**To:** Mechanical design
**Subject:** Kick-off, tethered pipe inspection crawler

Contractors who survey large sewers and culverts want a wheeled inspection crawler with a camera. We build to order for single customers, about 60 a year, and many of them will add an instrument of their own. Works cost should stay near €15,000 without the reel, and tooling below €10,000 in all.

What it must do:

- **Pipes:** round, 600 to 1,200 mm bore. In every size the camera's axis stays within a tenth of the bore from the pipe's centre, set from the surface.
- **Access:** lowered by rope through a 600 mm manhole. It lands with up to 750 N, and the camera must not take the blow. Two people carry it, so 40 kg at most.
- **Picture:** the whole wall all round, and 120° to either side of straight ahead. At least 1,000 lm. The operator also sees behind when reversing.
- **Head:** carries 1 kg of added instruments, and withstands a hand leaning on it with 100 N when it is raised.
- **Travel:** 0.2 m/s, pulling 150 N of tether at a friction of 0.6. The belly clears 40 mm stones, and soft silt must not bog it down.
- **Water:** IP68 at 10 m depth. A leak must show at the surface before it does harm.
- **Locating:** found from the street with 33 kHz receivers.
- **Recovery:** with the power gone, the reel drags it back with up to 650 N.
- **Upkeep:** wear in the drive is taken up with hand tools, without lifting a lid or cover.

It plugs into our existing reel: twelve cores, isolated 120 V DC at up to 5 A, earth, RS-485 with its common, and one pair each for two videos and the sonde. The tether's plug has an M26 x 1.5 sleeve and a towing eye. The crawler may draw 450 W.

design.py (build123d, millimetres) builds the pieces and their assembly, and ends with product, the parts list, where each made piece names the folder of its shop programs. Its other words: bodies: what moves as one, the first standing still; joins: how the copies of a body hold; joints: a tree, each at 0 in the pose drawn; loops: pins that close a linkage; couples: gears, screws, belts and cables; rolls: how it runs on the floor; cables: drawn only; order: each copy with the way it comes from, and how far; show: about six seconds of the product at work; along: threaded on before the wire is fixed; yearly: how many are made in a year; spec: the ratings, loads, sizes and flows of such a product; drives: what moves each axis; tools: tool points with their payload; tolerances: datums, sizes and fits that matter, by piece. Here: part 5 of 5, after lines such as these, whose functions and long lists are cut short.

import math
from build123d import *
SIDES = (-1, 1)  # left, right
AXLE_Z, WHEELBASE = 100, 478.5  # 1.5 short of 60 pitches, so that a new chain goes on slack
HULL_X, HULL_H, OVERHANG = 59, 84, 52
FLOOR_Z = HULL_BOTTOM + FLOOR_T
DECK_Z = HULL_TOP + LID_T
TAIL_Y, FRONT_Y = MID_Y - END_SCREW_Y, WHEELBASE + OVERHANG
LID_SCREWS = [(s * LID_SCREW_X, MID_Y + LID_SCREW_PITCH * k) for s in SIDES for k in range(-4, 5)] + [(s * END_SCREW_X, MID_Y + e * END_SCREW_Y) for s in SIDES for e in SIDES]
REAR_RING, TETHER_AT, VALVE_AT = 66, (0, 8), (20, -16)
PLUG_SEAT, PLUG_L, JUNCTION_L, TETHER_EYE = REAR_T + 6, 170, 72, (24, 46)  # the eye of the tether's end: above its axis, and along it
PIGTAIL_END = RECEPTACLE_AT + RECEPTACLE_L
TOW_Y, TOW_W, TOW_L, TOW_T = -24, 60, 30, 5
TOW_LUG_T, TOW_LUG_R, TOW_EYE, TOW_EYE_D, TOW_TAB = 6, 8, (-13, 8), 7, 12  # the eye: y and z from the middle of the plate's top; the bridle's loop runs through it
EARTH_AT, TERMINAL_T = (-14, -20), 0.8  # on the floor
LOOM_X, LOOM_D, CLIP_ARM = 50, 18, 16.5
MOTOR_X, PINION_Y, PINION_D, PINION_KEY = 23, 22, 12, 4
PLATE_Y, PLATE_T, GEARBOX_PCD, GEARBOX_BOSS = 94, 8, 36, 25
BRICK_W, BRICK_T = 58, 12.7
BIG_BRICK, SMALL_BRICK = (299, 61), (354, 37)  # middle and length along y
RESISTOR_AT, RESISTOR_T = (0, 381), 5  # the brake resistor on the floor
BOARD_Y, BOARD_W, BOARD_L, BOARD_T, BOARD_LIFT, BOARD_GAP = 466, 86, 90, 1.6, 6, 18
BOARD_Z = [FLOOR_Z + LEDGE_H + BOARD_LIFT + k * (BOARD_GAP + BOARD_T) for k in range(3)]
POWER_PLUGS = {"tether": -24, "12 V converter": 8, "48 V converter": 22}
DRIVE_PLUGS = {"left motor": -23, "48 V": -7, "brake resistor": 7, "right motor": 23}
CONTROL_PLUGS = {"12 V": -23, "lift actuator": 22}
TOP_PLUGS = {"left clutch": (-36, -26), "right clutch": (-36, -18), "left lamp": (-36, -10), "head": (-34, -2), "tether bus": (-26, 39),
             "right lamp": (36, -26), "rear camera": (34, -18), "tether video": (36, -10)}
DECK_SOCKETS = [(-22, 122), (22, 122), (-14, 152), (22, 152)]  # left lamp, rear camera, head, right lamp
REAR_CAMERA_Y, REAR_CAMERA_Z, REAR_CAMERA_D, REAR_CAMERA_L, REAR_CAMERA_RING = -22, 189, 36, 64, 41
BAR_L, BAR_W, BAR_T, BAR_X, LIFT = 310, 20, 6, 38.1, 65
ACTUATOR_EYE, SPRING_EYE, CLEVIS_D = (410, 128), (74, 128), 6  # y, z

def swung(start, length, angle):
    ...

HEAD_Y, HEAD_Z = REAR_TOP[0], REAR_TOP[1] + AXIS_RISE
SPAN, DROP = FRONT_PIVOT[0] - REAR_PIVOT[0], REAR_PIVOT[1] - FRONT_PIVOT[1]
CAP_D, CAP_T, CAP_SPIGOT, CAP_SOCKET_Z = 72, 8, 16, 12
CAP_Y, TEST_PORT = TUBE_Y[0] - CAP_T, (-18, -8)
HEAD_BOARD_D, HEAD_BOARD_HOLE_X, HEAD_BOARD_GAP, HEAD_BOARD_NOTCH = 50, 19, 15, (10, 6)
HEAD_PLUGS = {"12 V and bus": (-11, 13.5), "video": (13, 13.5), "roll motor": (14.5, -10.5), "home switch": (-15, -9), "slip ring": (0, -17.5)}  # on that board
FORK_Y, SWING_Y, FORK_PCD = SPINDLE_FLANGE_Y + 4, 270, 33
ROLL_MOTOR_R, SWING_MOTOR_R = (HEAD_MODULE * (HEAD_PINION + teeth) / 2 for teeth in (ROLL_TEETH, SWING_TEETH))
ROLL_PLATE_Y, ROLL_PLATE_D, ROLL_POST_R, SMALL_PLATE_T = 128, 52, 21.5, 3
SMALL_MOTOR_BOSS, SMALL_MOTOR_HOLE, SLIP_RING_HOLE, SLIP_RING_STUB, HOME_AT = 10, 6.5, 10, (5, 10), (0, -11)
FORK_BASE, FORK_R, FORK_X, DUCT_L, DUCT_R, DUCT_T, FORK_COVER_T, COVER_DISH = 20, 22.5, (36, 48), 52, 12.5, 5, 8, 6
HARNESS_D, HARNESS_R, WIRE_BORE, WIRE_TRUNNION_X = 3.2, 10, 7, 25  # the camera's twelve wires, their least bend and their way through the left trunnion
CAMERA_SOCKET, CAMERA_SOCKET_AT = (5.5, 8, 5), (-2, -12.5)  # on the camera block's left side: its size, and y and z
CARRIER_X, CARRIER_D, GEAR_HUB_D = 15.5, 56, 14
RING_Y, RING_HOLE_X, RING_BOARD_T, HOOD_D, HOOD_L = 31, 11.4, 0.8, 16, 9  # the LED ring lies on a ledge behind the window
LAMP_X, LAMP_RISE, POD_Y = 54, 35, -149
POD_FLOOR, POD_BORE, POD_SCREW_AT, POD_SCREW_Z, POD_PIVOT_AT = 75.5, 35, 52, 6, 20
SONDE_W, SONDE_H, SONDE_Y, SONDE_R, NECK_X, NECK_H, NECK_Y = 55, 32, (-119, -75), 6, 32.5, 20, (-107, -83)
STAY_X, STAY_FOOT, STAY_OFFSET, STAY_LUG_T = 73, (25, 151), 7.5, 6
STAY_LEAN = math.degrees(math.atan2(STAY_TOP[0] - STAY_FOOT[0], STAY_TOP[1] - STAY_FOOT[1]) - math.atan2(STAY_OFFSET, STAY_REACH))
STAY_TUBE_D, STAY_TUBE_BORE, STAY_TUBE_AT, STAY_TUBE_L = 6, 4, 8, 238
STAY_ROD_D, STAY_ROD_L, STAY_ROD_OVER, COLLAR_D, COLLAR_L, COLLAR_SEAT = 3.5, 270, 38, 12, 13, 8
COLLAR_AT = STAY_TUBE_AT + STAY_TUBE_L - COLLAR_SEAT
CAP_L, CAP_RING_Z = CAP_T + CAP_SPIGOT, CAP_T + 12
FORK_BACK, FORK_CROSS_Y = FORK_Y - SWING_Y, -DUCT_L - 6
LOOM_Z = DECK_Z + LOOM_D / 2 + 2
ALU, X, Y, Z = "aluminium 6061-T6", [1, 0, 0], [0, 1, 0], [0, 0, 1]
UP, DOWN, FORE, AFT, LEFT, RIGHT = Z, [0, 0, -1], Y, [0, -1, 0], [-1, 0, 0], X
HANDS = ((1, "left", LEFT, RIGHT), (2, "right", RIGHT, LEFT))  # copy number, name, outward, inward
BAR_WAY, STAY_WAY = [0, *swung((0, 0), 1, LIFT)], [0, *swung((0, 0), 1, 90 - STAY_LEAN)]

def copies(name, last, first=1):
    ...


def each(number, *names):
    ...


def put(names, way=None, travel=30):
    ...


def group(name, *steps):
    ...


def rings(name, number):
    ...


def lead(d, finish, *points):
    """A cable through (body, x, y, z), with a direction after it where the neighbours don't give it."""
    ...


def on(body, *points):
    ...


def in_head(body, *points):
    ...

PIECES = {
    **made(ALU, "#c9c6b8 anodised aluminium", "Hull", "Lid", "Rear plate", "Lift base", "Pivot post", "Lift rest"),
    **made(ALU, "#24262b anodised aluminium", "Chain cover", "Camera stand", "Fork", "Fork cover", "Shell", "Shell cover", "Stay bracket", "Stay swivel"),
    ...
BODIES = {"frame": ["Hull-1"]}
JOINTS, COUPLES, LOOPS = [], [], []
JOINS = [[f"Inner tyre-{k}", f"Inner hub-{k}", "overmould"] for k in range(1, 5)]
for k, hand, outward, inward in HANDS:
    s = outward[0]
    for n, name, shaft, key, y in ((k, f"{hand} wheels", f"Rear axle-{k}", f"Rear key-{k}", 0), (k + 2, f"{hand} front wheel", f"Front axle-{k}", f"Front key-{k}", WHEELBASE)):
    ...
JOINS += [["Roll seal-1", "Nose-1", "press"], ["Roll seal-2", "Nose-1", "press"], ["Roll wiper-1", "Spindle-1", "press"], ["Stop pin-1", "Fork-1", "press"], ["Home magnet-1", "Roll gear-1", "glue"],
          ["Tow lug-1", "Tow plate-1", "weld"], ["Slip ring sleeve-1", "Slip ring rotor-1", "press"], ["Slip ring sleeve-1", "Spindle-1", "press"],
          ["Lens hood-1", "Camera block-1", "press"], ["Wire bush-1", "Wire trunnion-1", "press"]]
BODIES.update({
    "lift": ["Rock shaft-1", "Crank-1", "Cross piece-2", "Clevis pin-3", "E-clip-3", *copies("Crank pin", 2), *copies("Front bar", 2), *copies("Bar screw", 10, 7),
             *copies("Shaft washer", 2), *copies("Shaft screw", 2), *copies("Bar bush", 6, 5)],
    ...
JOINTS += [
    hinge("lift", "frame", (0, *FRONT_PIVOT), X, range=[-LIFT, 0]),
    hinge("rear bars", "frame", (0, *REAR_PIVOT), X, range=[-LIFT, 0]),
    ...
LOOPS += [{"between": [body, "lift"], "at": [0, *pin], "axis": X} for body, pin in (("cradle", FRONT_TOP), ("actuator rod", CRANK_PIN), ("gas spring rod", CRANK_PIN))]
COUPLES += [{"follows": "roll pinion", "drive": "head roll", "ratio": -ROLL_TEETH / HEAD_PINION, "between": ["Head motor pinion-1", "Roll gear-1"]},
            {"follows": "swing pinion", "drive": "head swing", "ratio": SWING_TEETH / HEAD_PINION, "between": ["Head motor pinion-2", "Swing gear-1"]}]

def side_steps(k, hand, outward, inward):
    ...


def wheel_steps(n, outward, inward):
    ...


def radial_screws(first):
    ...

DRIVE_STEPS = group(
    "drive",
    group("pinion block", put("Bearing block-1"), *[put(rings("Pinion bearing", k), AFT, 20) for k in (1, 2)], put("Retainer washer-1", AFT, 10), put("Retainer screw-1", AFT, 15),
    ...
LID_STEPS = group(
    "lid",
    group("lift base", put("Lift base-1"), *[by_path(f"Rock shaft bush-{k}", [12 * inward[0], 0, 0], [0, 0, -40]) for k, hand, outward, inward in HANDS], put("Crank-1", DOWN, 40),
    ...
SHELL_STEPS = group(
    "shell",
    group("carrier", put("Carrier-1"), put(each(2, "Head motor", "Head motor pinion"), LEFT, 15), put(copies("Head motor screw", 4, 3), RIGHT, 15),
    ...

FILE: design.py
TRUNNION_STEPS = [put("Wire trunnion-1"), put("Wire bush-1", RIGHT, 25)], [put("Trunnion-1")]
FORK_STEPS = group(
    "fork", SHELL_STEPS,
    put("Fork-1"), put("Spindle O-ring-1", AFT, 5), put("Spindle-1", AFT, 10), put(copies("Spindle screw", 4), AFT, 75), put("Roll wiper-1", AFT, 70), put("Roll key-1", DOWN, 8),
    put("@shell", FORE, 60), put("Stop pin-1", LEFT, 15),
    *[step for (k, hand, outward, inward), pin in zip(HANDS, TRUNNION_STEPS) for step in (  # the harness's plug is drawn out through the left one
        group(f"trunnion {k}", *pin, put(f"Trunnion O-ring-{k}", inward, 25), put(f"Thrust washer-{k}", inward, 20)),
        put(f"@trunnion {k}", outward, 35), put(copies("Trunnion screw", 2 * k, 2 * k - 1), outward, 15))])
NOSE_STEPS = group(
    "nose", FORK_STEPS,
    group("roll plate", put("Roll plate-1"), put(each(1, "Head motor", "Head motor pinion"), AFT, 15), put(copies("Head motor screw", 2), FORE, 15),
          put(["Slip ring-1", "Slip ring rotor-1"], AFT, 45), put(copies("Slip ring screw", 2), AFT, 45), put("Slip ring sleeve-1", FORE, 10), put("Home switch-1", AFT, 45)),
    group("roll gear", put("Roll gear-1"), put("Home magnet-1", AFT, 5)),
    put("Nose-1"), put(rings("Roll bearing", 2), AFT, 30), put("Bearing spacer-1", AFT, 25), put(rings("Roll bearing", 1), AFT, 15), put("Nose circlip-1", AFT, 10),
    put("Roll seal-1", FORE, 20), put("Roll seal-2", FORE, 10), put("Seal retainer-1", FORE, 5), put(copies("Seal retainer screw", 4), FORE, 10),
    put("Tube O-ring-2", AFT, 30), put("@fork", FORE, 65), put("@roll gear", AFT, 20), put("Spindle circlip-1", AFT, 5),
    put(copies("Roll standoff", 3), AFT, 20), put(copies("Roll dowel", 2), AFT, 25), put("@roll plate", AFT, 20), put(copies("Roll plate screw", 3), AFT, 50),
    *[step for k, hand, outward, inward in HANDS for step in (  # the slip ring's leads are plugged in the left duct before it is shut
        put(f"Fork O-ring-{k}", outward, 5), put(f"Fork cover-{k}", outward, 10), put(copies("Fork screw", 4 * k, 4 * k - 3), outward, 15))])
CRADLE_STEPS = group(
    "cradle", NOSE_STEPS,
    group("rear cap", put("Rear cap-1"), put(copies("Panel socket", 6, 5), AFT, 15), put("Tube O-ring-1", FORE, 10), put(copies("Head board standoff", 2), FORE, 10),
          put("Head board-1", FORE, 10), put(copies("Head board screw", 2), FORE, 10)),
    group("camera tube", put("Camera tube-1"), put("Saddle-1", AFT, 35), put("Saddle-2", FORE, 45), put("@nose", FORE, 100), *radial_screws(5),
          put("@rear cap", AFT, 40), *radial_screws(1), put("Head valve-1", AFT, 10)),
    put("Cradle-1"), put("@camera tube", UP, 40), put(copies("Saddle screw", 2), DOWN, 15), put("Pivot block-1", DOWN, 10), put(copies("Pivot block screw", 2), DOWN, 30),
    put(copies("Clamp screw", 2), RIGHT, 30))
LAMP_STEPS = group(
    "lamps",
    *[group(f"pod {k}", put(f"Lamp pod-{k}"), put(f"Lamp gland-{k}", AFT, 10), put(f"Lamp pad-{k}", FORE, 10), put(f"Lamp board-{k}", FORE, 10),
            put(copies("Lamp board screw", 2 * k, 2 * k - 1), FORE, 15), put(f"Lamp O-ring-{k}", FORE, 5), put(f"Lamp glass-{k}", FORE, 5), put(f"Lamp bezel-{k}", FORE, 15)) for k in (1, 2)],
    put("Sonde block-1"), put("Sonde-1", FORE, 30), put("Boom-1", UP, 10), put(copies("Sonde block screw", 4), UP, 15),
    *[step for k, hand, outward, inward in HANDS for step in (put(f"@pod {k}", outward, 10), put(copies("Pod screw", 2 * k, 2 * k - 1), outward, 60))])


def stay_steps(k, hand, outward, inward):
    return [group(f"{hand} stay", put(f"Stay tube-{k}"), put(f"Stay eye-{k}", [-v for v in STAY_WAY], 12), put(f"Stay collar-{k}", STAY_WAY, 12), put(f"Collar screw-{k}", inward, 10),
                  put(f"Stay rod-{k}", STAY_WAY, 100), put(f"Stay swivel-{k}", STAY_WAY, 50), put(f"Swivel set screw-{k}", [0, -STAY_WAY[2], STAY_WAY[1]], 8)),
            put(f"@{hand} stay", outward, 15), put([f"Stay screw-{k}", f"Stay screw-{k + 2}"], outward, 20)]


ORDER = [
    DRIVE_STEPS, *[side_steps(*hand) for hand in HANDS], LID_STEPS, CRADLE_STEPS, LAMP_STEPS,
    group("rear bars", put(["Cross piece-1", "Cross rod-1"]),
          *[step for k, hand, outward, inward in HANDS for step in (
              group(f"rear bar {k}", put(f"Rear bar-{k}"), put([f"Bar bush-{k}", f"Bar bush-{k + 2}"], inward, 10)),
              put(f"@rear bar {k}", outward, 10), put(copies("Bar screw", 3 * k, 3 * k - 2), outward, 20))]),
    group("guard", put("Guard-1"), put(copies("Guard foot", 2), AFT, 10)), group("tow eye", put("Tow plate-1"), put("Tow lug-1", UP, 10)),
    put("Hull-1"), put(copies("Lid dowel", 2), UP, 12), put(copies("Block dowel", 2), UP, 85), put("@drive", UP, 80),
    *[step for k, hand, outward, inward in HANDS for step in (
        put(copies("Block screw", 4 * k, 4 * k - 3), outward, 25), put(copies("Cover dowel", 2 * k, 2 * k - 1), outward, 10),
        put(f"@{hand} side", outward, 45), put(copies("Cover screw", 12 * k, 12 * k - 11), outward, 25))],
    put("Earth washer-1", UP, 80), put("Earth terminal-1", UP, 80), put("Earth screw-1", UP, 85),
    put(["Converter 48 V-1", "Converter 12 V-1"], UP, 80), put(copies("Converter screw", 8), UP, 85), put("Brake resistor-1", UP, 80), put("Resistor screw-1", UP, 85),
    put(copies("Board foot", 4), UP, 80), put("Power board-1", UP, 75), put(copies("Board standoff", 4), UP, 75), put("Drive board-1", UP, 55), put(copies("Board standoff", 8, 5), UP, 55),
    put("Control board-1", UP, 35), put(copies("Board screw", 4), UP, 40),
    put("Rear O-ring-1", AFT, 5), put("Rear plate-1", AFT, 10), put(copies("Rear screw", 6), AFT, 20), put(["Bulkhead connector-1", "Fill valve-1"], AFT, 25),
    put("Lid O-ring-1", UP, 10), put("@lid", UP, 70), put(copies("Lid screw", len(LID_SCREWS)), UP, 25),
    put("@tow eye", UP, 10), put(copies("Tow screw", 4), UP, 15), put(copies("Loom clip", 2), UP, 10), put(copies("Clip screw", 2), UP, 25),
    group("rear camera", put("Camera stand-1"), put(["Rear camera-1", "Rear camera ring-1"], AFT, 30), put("Stand set screw-1", UP, 10)),
    put("@rear camera", UP, 20), put(copies("Stand screw", 2), UP, 15), put(copies("Stay bracket", 2), UP, 20), put(copies("Bracket screw", 4), UP, 20),
    put("@rear bars", BAR_WAY, 40), put("Cross piece-2", FORE, 20),
    *[step for k, hand, outward, inward in HANDS for step in (
        put(f"Pivot screw-{k}", outward, 25), put(f"Shaft scraper-{k}", outward, 10), group(f"front bar {k}", put(f"Front bar-{k}"), put(f"Bar bush-{k + 4}", inward, 10)), put(f"@front bar {k}", outward, 15),
        put(f"Shaft washer-{k}", outward, 5), put(f"Shaft screw-{k}", outward, 15), put(copies("Bar screw", 2 * k + 6, 2 * k + 5), outward, 20))],
    put("@cradle", UP, 60), *[put([f"Pivot screw-{k + 2}", f"Pivot screw-{k + 4}"], outward, 25) for k, hand, outward, inward in HANDS],
    put(copies("Cable plug", 4), UP, 12), put(copies("Cable plug", 6, 5), AFT, 12), put("@lamps", UP, 30), put(copies("Boom screw", 2), UP, 15),
    *[step for hand in HANDS for step in stay_steps(*hand)],
    *[step for k, hand, outward, inward in HANDS for n in (k, k + 2) for step in wheel_steps(n, outward, inward)],
    put("@guard", FORE, 10), put(copies("Guard screw", 4), FORE, 20), put("Ballast-1", DOWN, 10), put(copies("Ballast screw", 4), DOWN, 20),
    put(["Tether plug-1", "Tether junction-1"], AFT, 15), put("Tether end-1", AFT, 15),
]

# Electrics
# One tether of 12 cores comes from the reel and ends in one plug: the 120 V pair, earth, an RS-485 pair with its common, and a pair each for the rear camera's video,
#   the main camera's video and the sonde. The pigtail's junction leads the last two pairs into the right and left looms, and the other eight cores to the bulkhead connector.
#   Undoing that one plug and the bridle frees the crawler.
# 120 V DC, 5 A, isolated, goes from the bulkhead connector to the power board; the crawler takes 2.3 A with both motors at their limit.
#   The earth core goes from the connector to its own screw in the hull's floor; the surface unit watches for leakage.
#   The RS-485 pair with its common and the rear camera's video pair go to their own plugs on the control board.
#   The latching stop button at the surface opens this supply: the clutches drop out and the lift's screw holds.
# Power board: 4 A fuse, surge diodes and filter. It feeds the two isolating converters, and nothing else touches the 120 V circuit.
# No plug fits a socket of another rail: the tether's 120 V has a Mini-Fit Jr (red lead), the fused 120 V to the converters JST VH (brown), 48 V an XT30 (orange),
#   the wheel motors Micro-Fit 3.0, the brake resistor JST PH, the 12 V supply a 5.08 mm terminal plug (yellow) and its branches JST XH.
# 48 V, 8.3 A, from the half brick to the drive board: for each wheel motor a bridge of two interlocked legs that can short it to brake, a 2 A fuse, and a shunt whose
#   comparator limits it to 1.5 A. That is 9 N m at gearbox and clutch, which bear 12, and 18 N m at the axle. A chopper puts what the motors return into the
#   brake resistor (40 W); it closes at 52.0 V and opens at 50.9, within 0.3 V. Limit and chopper share a 5 V reference of 0.1%.
#   The watchdog shuts down all four gate drivers.
# 12 V, 8.3 A, from the quarter brick to the control board, with a fast fuse for each branch: the lift's bridge and shunt (2 A), the clutch switch (2 x 0.5 A),
#   the lamp dimmer (2 x 0.65 A, 2 x 650 lm outside the glass, black leads), the rear camera (0.2 A, brown lead) and the head (1 A, grey lead).
# Control board: processor, watchdog, an isolated transceiver for the tether and a plain one for the head, pressure sensor, inclinometer; a diode and a capacitor
#   keep them alive while a fuse clears. The wheel encoders reach it through the motors' cables and the ribbon from the drive board, the actuator's Hall encoder
#   through the actuator's cable. The lid's five leads lie in loops, so that they are plugged with the lid held 200 mm up.
#   Each RS-485 pair meets a TVS array at its socket, here and on the head board.
# Head board: bridges for the roll and swing motors (0.3 A each), inputs for their encoders and for the roll axis's home switch, the LED ring's dimmer (0.2 A)
#   and the camera's zoom and focus line, and a pressure sensor that reports a loss of the head's 0.5 bar of nitrogen. The swing axis is homed on its stop pin.
# The slip ring's 12 ways run through spindle, left cheek and trunnion: 12 V, return, LED ring, swing motor (2), its encoder (3), video (2), camera control (2).
#   They are loose, fine-stranded wires with a plug in the duct; a loop beside the camera block takes up the swing.
# Video crosses the head board to the upper socket, and reaches the tether by the green lead and the right loom; the sonde is fed from the tether by the left loom
#   and the white lead. Each lead is plugged to its loom under its red sleeve.
BLUE, BLACK, GREY = "#2f62b8 plastic", "black rubber", "grey plastic"
PLUG_TOP, TAIL_Z, PLUG_END = DECK_Z + 38, DECK_Z - 12, CAP_Y - 38
TETHER_Z, JUNCTION_Y = AXLE_Z + TETHER_AT[1], -OVERHANG - PLUG_SEAT - PLUG_L
TETHER_Y = JUNCTION_Y - PIGTAIL_END
HARNESS_X, LOOP_X = FORK_X[1] + COVER_DISH - 2, CARRIER_X + 2.5  # in the duct, and beside the camera block
SOCKET_Y, SOCKET_Z = SWING_Y + CAMERA_SOCKET_AT[0], CAMERA_SOCKET_AT[1]
POWER_Z, DRIVE_Z, CONTROL_Z = (z + BOARD_T + 4 for z in BOARD_Z)  # at the sockets' mouths
BOARD_EDGE, HEAD_BOARD_Y = BOARD_Y - BOARD_L / 2, CAP_Y + CAP_L + HEAD_BOARD_GAP
LAMP_LEAD_D, TIE_T = 4.5, 1
# The right lamp lead's ties: how far up the stay, the stay's diameter there, and the lead's side, from aft (0) to inward (90)
COLLAR_TIE, FOOT_TIE = (COLLAR_AT + 4, COLLAR_D, 0), (42, STAY_TUBE_D, 90)


def by_stay(along, d, angle, gap=LAMP_LEAD_D / 2):
    """A point that stands gap off the right stay."""
    aft, inward = swung((0, 0), d / 2 + gap, angle)
    return STAY_X - inward, *swung(swung(STAY_FOOT, along, 90 - STAY_LEAN), aft, 180 - STAY_LEAN)

def stay_tie(along, d, angle):
    """A cable tie round the right stay and the lamp lead."""
    rise = {0: LAMP_LEAD_D, 45: LAMP_LEAD_D / 3}
    return lead(TIE_T, BLACK, *on("right stay", *[by_stay(along, d, angle + a, TIE_T / 2 + rise.get(abs(a), 0)) for a in range(-180, 181, 45)]))


def into_edge(x, z):
    return (x, BOARD_EDGE - 8, z, FORE), (x, BOARD_EDGE + 8, z, FORE)


def up_to_plug(lane, name):
    """Up a lane behind the boards, over the control board and down into a socket."""
    (x, y), over = TOP_PLUGS[name], CONTROL_Z + 16
    return (lane, BOARD_EDGE - 13, 104, UP), (lane, BOARD_EDGE - 13, over - 9, UP), (lane, BOARD_EDGE - 4, over, FORE), (x, BOARD_Y + y - 9, over, FORE), (x, BOARD_Y + y, over - 9, DOWN), (x, BOARD_Y + y, CONTROL_Z, DOWN)


def service_loop(lane):
    return (lane, 380, 127, FORE), (lane, 389, 118, DOWN), (lane, 380, 109, AFT), (lane, 300, 109, AFT), (lane, 291, 100, DOWN), (lane, 300, 91, FORE), (lane, BOARD_EDGE - 26, 91, FORE)


def under_motors(lane, side_lane):
    """Through the bulkheads' notches and past the converters."""
    return (lane, PLATE_Y + PLATE_T + 8, 72, FORE), (side_lane, 250, 72, FORE), (side_lane, BOARD_EDGE - 36, 72, FORE)


def head_plug(name):
    x, y = HEAD_PLUGS[name]
    return (x, HEAD_BOARD_Y + 14, -y, AFT), (x, HEAD_BOARD_Y + 5, -y, AFT)


CABLES = [
    # tether, bridle and the two taped looms
    lead(16, "#45483c rubber", *on("frame", (0, TETHER_Y - PLUG_L, TETHER_Z, AFT), (0, TETHER_Y - PLUG_L - 110, TETHER_Z - 8))),
    lead(42, BLUE, *on("frame", (7, JUNCTION_Y - 24, TETHER_Z + 2), (5, JUNCTION_Y - 64, TETHER_Z - 1))),
    lead(3, "#4a4438 steel", *on("frame", (4, -95, 156), (-10, -52, 164), (0, TOW_Y + TOW_EYE[0], DECK_Z + TOW_T + TOW_EYE[1], RIGHT), (11, -52, 164), (7, -95, 156), (16, -160, 128),
                                 (19, -190, 122), (20, -215, 118), (21, -262, 120), (18, TETHER_Y - 22, 128), (0, TETHER_Y - TETHER_EYE[1], TETHER_Z + TETHER_EYE[0], LEFT))),
    lead(13, "#6b6238 brass", *on("frame", (21, -186, 123), (22, -212, 119))),
    lead(LOOM_D, "#4a6f9e plastic", *on("frame", (40, 48, 222), (47, 5, 183), (LOOM_X, TAIL_Y, LOOM_Z, AFT), (49, -100, 145), (44, -150, 116), (36, -205, 106), (16, JUNCTION_Y - 39, TETHER_Z))),
    lead(LOOM_D, "#5b7fb8 plastic", *on("frame", (-42, 50, 220), (-48, 5, 183), (-LOOM_X, TAIL_Y, LOOM_Z, AFT), (-41, -95, 155), (-22, -135, 137), (-6, -175, 134), (2, JUNCTION_Y - 29, TETHER_Z + 14))),
    # green video lead, with its tape and red sleeve
    lead(7, "#4f9468 plastic", *in_head("cradle", (0, PLUG_END, CAP_SOCKET_Z, AFT), (7, PLUG_END - 27, -16)), *on("rear bars", (20, 118, 395), (25, 108, 340), (24, 92, 280)),
         *on("frame", (34, 64, 240), (40, 48, 222))),
    lead(26, BLUE, *on("rear bars", (22, 88, 278), (27, 72, 248))),
    lead(14, "#8c2f35 plastic", *on("frame", (32, 68, 244), (40, 48, 222))),
    # grey lead from the deck to the head
    lead(8, "#a3a09a plastic", *in_head("cradle", (0, PLUG_END, -CAP_SOCKET_Z, AFT), (-9, PLUG_END - 27, -45)), *on("rear bars", (-3, 112, 405), (9, 104, 332), (12, 108, 285)),
         *on("frame", (-8, 138, 228), (*DECK_SOCKETS[2], PLUG_TOP, DOWN))),
    lead(12, BLUE, *on("rear bars", (9, 104, 330), (12, 106, 300))),
    # white lead of the sonde, with its red sleeve
    lead(3.5, "white plastic", *in_head("cradle", (0, SONDE_Y[1] + 14, LAMP_RISE, FORE), (-14, -46, 42), (-24, -50, 22), (-25, -68, -5)),
         *on("rear bars", (-16, 118, 410), (-10, 106, 355), (-11, 100, 308), (-16, 94, 268)), *on("frame", (-30, 70, 236), (-42, 50, 220))),
    lead(7.5, "#e0244a plastic", *on("rear bars", (-10, 106, 355), (-11, 100, 308))),
    # black lamp leads
    lead(LAMP_LEAD_D, BLACK, *in_head("cradle", (-LAMP_X, POD_Y + POD_FLOOR, LAMP_RISE, AFT), (-LAMP_X, POD_Y - 19, LAMP_RISE, AFT), (-50, POD_Y - 38, 8)),
         *on("left stay rod", (-45, 30, 415)), *on("left stay", (-46, 38, 305)), *on("frame", (-32, 66, 232), (-24, 102, 222), (*DECK_SOCKETS[0], PLUG_TOP, DOWN))),
    # The right one hangs free of the sliding rod, in a bow from its gland to the collar, which closes to a ring as the lift folds.
    # It leaves the tube by the stay's foot, in a second slack loop. The bow stays behind the rod and takes no turn round it
    lead(LAMP_LEAD_D, BLACK, *in_head("cradle", (LAMP_X, POD_Y + POD_FLOOR, LAMP_RISE, AFT), (LAMP_X, POD_Y - 19, LAMP_RISE, AFT), (LAMP_X, POD_Y - 48, 19, [0.5, -0.67, -0.55])),
         *on("right stay", (59, -11, 423, [-0.57, 0.76, -0.31]), (*by_stay(*COLLAR_TIE), DOWN), (61, 45, 362), (66, 32, 325), (69, 30, 285), (62, 29, 260), (69, 26, 232),
             (*by_stay(*FOOT_TIE), DOWN)),
         *on("frame", (44, 46, 161, [-0.95, 0.3, 0]), (18, 57, 188, UP), (26, 76, 219), (26, 104, 227), (23, 138, 222), (*DECK_SOCKETS[3], PLUG_TOP, DOWN))),
    stay_tie(*COLLAR_TIE), stay_tie(*FOOT_TIE),
    lead(11, BLACK, *on("right stay", (67.5, 31, 306), (69, 30, 278))),
    lead(4, BLACK, *on("right stay", (66, 44, 393), (78, 44, 394), (96, 50, 404))),  # the collar tie's tail
    lead(4, BLACK, *on("left stay", (-67, 44, 394), (-56, 44, 393))),
    # tape that ties the left leads to their stay and to each other, and round the tether plug
    *[lead(12, BLUE, *on("left stay", (-68, 37, z), (-56, 38, z), (-42, 39, z - 3))) for z in (312, 322, 332)],
    lead(9, BLUE, *on("left stay", (-42, 42, 288), (-24, 66, 306)), *on("rear bars", (6, 100, 328))),
    lead(40, BLUE, *on("frame", (0, -OVERHANG - 48, TETHER_Z), (0, -OVERHANG - 78, TETHER_Z))),
    lead(10, "white plastic", *on("frame", (-38, 58, 224), (-60, 46, 221), (-86, 44, 212))),
    lead(15, "white plastic", *on("frame", (-42, 62, 246), (-54, 62, 257), (-44, 62, 269))),
    lead(12, BLUE, *on("rear bars", (13, 92, 269), (30, 90, 266), (46, 70, 272))),
    # a spare lead with its brass plug, tied to the cross rod
    lead(2, "white plastic", *on("rear bars", (-21, 192, 420), (-23, 166, 384), (-33, 152, 378), (-34, 150, 367), (-24, 158, 371))),
    lead(9, "#b08d3c brass", *on("rear bars", (-25, 156, 371), (-15, 156, 371))),
    lead(2, "#5a3d22 plastic", *on("rear bars", (-29, 150, 326), (-26, 142, 306), (-21, 132, 292))),
    # rear camera
    lead(3, "#5a3d22 plastic", *on("frame", (0, REAR_CAMERA_Y + REAR_CAMERA_L, REAR_CAMERA_Z, FORE), (3, 72, 203), (14, 103, 219), (*DECK_SOCKETS[1], PLUG_TOP, DOWN))),
    # spare lengths of the leads, tied above the head
    lead(6.5, "#b8a2a6 plastic", *in_head("cradle", (-48, -40, 40), (-56, -52, 68), (-42, -62, 68), (-22, -58, 50))),
    lead(7, "#8fa6d6 plastic", *in_head("cradle", (34, -58, 42), (46, -44, 72), (30, -24, 74), (17, -14, 57))),
    lead(3, "#c9cfdc plastic", *in_head("cradle", (30, -70, 45), (24, -56, 68), (6, -44, 68), (-16, -30, 58))),
    lead(12, "white plastic", *in_head("cradle", (-24, -22, 52), (-27, -12, 78))),
    # in the hull
    lead(2.5, "#8fb030 plastic", *on("frame", (-5, -42, TETHER_Z - 3, FORE), (-12, -10, 100, FORE), (-14, 10, 84, DOWN), (EARTH_AT[0], EARTH_AT[1] + 13, FLOOR_Z + 2.5, AFT))),
    lead(4, "red plastic", *on("frame", (0, -42, TETHER_Z, FORE), (0, -4, 92), (0, 36, 72, FORE), *under_motors(0, -35), *into_edge(POWER_PLUGS["tether"], POWER_Z))),
    *[lead(2.5, GREY, *on("frame", (x - 2, -42, TETHER_Z + 3, FORE), (x - 1, -4, 92), (x, 34, 72, FORE), *under_motors(x, lane), *up_to_plug(lane, name)))
      for x, lane, name in ((4, 35, "tether bus"), (7, 44, "tether video"))],
    *[lead(2.5, f"{colour} plastic", *on("frame", (s * 24, y, FLOOR_Z + BRICK_T + 5, UP), (s * x, y + 14, 93, FORE), (s * x, 385, 93, FORE), *into_edge(plug, z)))
      for s, y, x, plug, z, colour in ((1, BIG_BRICK[0], 30, POWER_PLUGS["48 V converter"], POWER_Z, "brown"), (1, SMALL_BRICK[0], 22, POWER_PLUGS["12 V converter"], POWER_Z, "brown"),
                                       (-1, BIG_BRICK[0], 20, DRIVE_PLUGS["48 V"], DRIVE_Z, "orange"), (-1, SMALL_BRICK[0], 30, CONTROL_PLUGS["12 V"], CONTROL_Z, "yellow"))],
    lead(2, "white plastic", *on("frame", (0, RESISTOR_AT[1] + 20, FLOOR_Z + RESISTOR_T / 2, FORE), (0, BOARD_EDGE - 14, 77, UP), (2, BOARD_EDGE - 15, 93, UP),
                                 *into_edge(DRIVE_PLUGS["brake resistor"], DRIVE_Z))),
    *[lead(4.5, BLACK, *on("frame", (s * MOTOR_X, PLATE_Y + PLATE_T + 164, AXLE_Z + 8, FORE), (s * MOTOR_X, 330, DRIVE_Z, FORE), *into_edge(DRIVE_PLUGS[name], DRIVE_Z)))
      for s, name in zip(SIDES, ("left motor", "right motor"))],
    *[lead(2, "blue plastic", *on("frame", (s * 11, PLATE_Y - 12, AXLE_Z - 16, DOWN), (x, PLATE_Y - 3, 75, FORE), *under_motors(x, lane), *up_to_plug(lane, name)))
      for s, x, lane, name in ((-1, -7, -44, "left clutch"), (1, -4, -34, "right clutch"))],
    lead(4, BLACK, *on("actuator", (15, ACTUATOR_EYE[0] - 25, 108, RIGHT)),
         *on("frame", (29, 371, 108, AFT), (30, 300, 108, AFT), (30, 288, 120, UP), (30, 300, 132, FORE), (28, 370, 126), *into_edge(CONTROL_PLUGS["lift actuator"], CONTROL_Z))),
    *[lead(2.5, GREY, *on("frame", (x, y, TAIL_Z, DOWN), (x, y + 10, 129, FORE), (lane, y + 50, 127, FORE), *service_loop(lane), *up_to_plug(lane, name)))
      for (x, y), lane, name in zip(DECK_SOCKETS, (-41, 41, -38, 38), ("left lamp", "rear camera", "head", "right lamp"))],
    lead(1, GREY, *on("frame", *[(0, BOARD_Y + BOARD_L / 2 + y, z, way) for y, z, way in ((-6, DRIVE_Z + 7, FORE), (-2, DRIVE_Z + 7, FORE), (2, DRIVE_Z + 11, UP),
                                                                                        (2, CONTROL_Z + 3, UP), (-2, CONTROL_Z + 7, AFT), (-6, CONTROL_Z + 7, AFT))])),
    # in the head: the cap's leads pass the board's notch, and those from the nose have slack to draw the cap out
    lead(2.5, GREY, *in_head("cradle", (0, CAP_Y + 12, -CAP_SOCKET_Z, FORE), (0, CAP_Y + CAP_L - 2, -15), (-2, HEAD_BOARD_Y, -22, FORE), (0, HEAD_BOARD_Y + 20, -22, FORE),
                             (-6, HEAD_BOARD_Y + 27, -17), *head_plug("12 V and bus"))),
    lead(2, GREY, *in_head("cradle", (0, CAP_Y + 12, CAP_SOCKET_Z, FORE), (0, CAP_Y + CAP_L, CAP_SOCKET_Z - 1, FORE), (1, HEAD_BOARD_Y - 8, 4, DOWN), (2, HEAD_BOARD_Y - 8, -14, DOWN),
                           (2, HEAD_BOARD_Y, -22, FORE), (3, HEAD_BOARD_Y + 16, -22, FORE), (8, HEAD_BOARD_Y + 22, -18), *head_plug("video"))),
    lead(2, BLACK, *in_head("cradle", (0, ROLL_PLATE_Y - 40, -ROLL_MOTOR_R, AFT), (0, 52, -21, AFT), (6, 45, -18), (12, 52, -15, FORE), (17, 80, -11, FORE), (18, 87, -4), (19, 80, 3, AFT),
                            *head_plug("roll motor"))),
    lead(2.5, BLACK, *in_head("cradle", (0, ROLL_PLATE_Y - 18, -HOME_AT[1], AFT), (-17, 90, 12), (-21, 52, 2, AFT), (-20, 46, -4), (-19, 52, -10, FORE), (-17, 76, -9, FORE), (-16, 82, -3),
                              (-15, 76, 3, AFT), *head_plug("home switch"))),
    lead(HARNESS_D, GREY, *in_head("cradle", (0, ROLL_PLATE_Y - 20, 0, AFT), (10, 60, 0, AFT), (0, 50, 0, LEFT), (-10, 60, 0, FORE), (-10, 76, 0, FORE), (-5, 87, 9), (0, 76, 18, AFT),
                                   *head_plug("slip ring"))),
    # the camera's harness: spindle, fork's base, duct, trunnion, and a loop round the swing axis to the camera block's socket
    lead(HARNESS_D, "orange plastic",
         *in_head("head roll", (0, ROLL_PLATE_Y + SLIP_RING_STUB[1], 0, FORE), (0, SWING_Y + FORK_CROSS_Y - HARNESS_R, 0, FORE), (-HARNESS_R, SWING_Y + FORK_CROSS_Y, 0, LEFT),
                  (HARNESS_R - HARNESS_X, SWING_Y + FORK_CROSS_Y, 0, LEFT), (-HARNESS_X, SWING_Y + FORK_CROSS_Y + HARNESS_R, 0, FORE), (-HARNESS_X, SWING_Y - HARNESS_R, 0, FORE),
                  (HARNESS_R - HARNESS_X, SWING_Y, 0, RIGHT), (-LOOP_X - HARNESS_R, SWING_Y, 0, RIGHT)),
         *in_head("head swing", (-LOOP_X, SWING_Y, HARNESS_R, UP), (-LOOP_X, SWING_Y + 11, HARNESS_R + 11, FORE), (-LOOP_X, SWING_Y + 22, HARNESS_R, DOWN),
                  (-LOOP_X, SWING_Y + 22, SOCKET_Z + 11, DOWN), (-LOOP_X, SWING_Y + 11, SOCKET_Z, AFT), (-LOOP_X, SOCKET_Y + CAMERA_SOCKET[1] / 2, SOCKET_Z, AFT))),
    lead(4.5, "white plastic", *in_head("head roll", (-HARNESS_X + 0.5, SWING_Y - 40, 0, FORE), (-HARNESS_X + 0.5, SWING_Y - 24, 0, FORE))),  # its plug, in the duct
    lead(1, "orange plastic", *in_head("head swing", (-LOOP_X, SOCKET_Y - CAMERA_SOCKET[1] / 2, SOCKET_Z, AFT), (-20, SWING_Y - 12, -12), (-21, SWING_Y - SWING_MOTOR_R + 4, -7))),
    lead(1, "orange plastic", *in_head("head swing", (-LOOP_X, SOCKET_Y, SOCKET_Z - CAMERA_SOCKET[2] / 2, DOWN), (-17, SWING_Y + 3, -19, FORE), (-13, SWING_Y + 17, -18.5),
                                       (-12, SWING_Y + 25, -8), (-RING_HOLE_X, SWING_Y + RING_Y - 1.5, 0, FORE), (-RING_HOLE_X, SWING_Y + RING_Y + RING_BOARD_T, 0, FORE))),
]

product = {
    "name": "Tethered pipe inspection crawler",
    "yearly": 60,
    "pieces": PIECES,
    "bodies": BODIES,
    "joins": JOINS,
    "joints": JOINTS,
    "loops": LOOPS,
    "couples": COUPLES,
    "rolls": {"along": Y, "wheels": [[name, f"Outer tyre-{n}"] for n, name in enumerate(("left wheels", "right wheels", "left front wheel", "right front wheel"), 1)]},
    "drives": [
        *[{"joint": f"{hand} wheels", "by": each(k, "Drive motor", "Drive motor shaft"), "rated": 9, "peak": 18, "speed": 141} for k, hand, outward, inward in HANDS],
        {"joint": "lift", "by": ["Actuator-1", "Actuator rod-1"], "rated": 35, "peak": 37, "speed": 4.3, "brake": True},  # the screw locks itself
        {"joint": "head roll", "by": each(1, "Head motor", "Head motor pinion"), "rated": 1, "peak": 1.2, "speed": 10},
        {"joint": "head swing", "by": each(2, "Head motor", "Head motor pinion"), "rated": 0.5, "peak": 1.2, "speed": 10},
    ],
    "tools": [{"on": "Camera tube-1", "at": [0, HEAD_Y + SPAN, HEAD_Z], "payload_kg": 1}],
    "tolerances": {"together": [["Crank", "Rock shaft"]]},  # both pin holes are reamed with the crank on its shaft, and the two stay a pair
    "cables": CABLES,
    "order": ORDER,
    "show": [
        {"move": {"lift": -LIFT}, "seconds": 1},
        {"light": True, "move": {"roll": 400}, "seconds": 1.2},
        {"move": {"lift": 0}, "seconds": 1.2},
        {"move": {"head swing": 90}, "seconds": 0.7},
        {"move": {"head roll": 360}, "seconds": 1.6},
        {"move": {"head swing": 0, "roll": 600}, "seconds": 0.8},
    ],
    "spec": {"grams": 30000, "volts": 120, "watts": 450, "ip": 68,  # the mass is an estimate
             "loads": [{"on": "Tow lug-1", "newtons": 650, "way": AFT},  # twice the weight, when the reel pulls it back
                       {"on": "Guard-1", "newtons": 750, "way": AFT},  # landing on its rope
                       {"on": "Sonde block-1", "newtons": 100, "way": DOWN},  # a hand on the sonde block
                       {"joint": "left wheels", "newton_metres": 18}]},
}
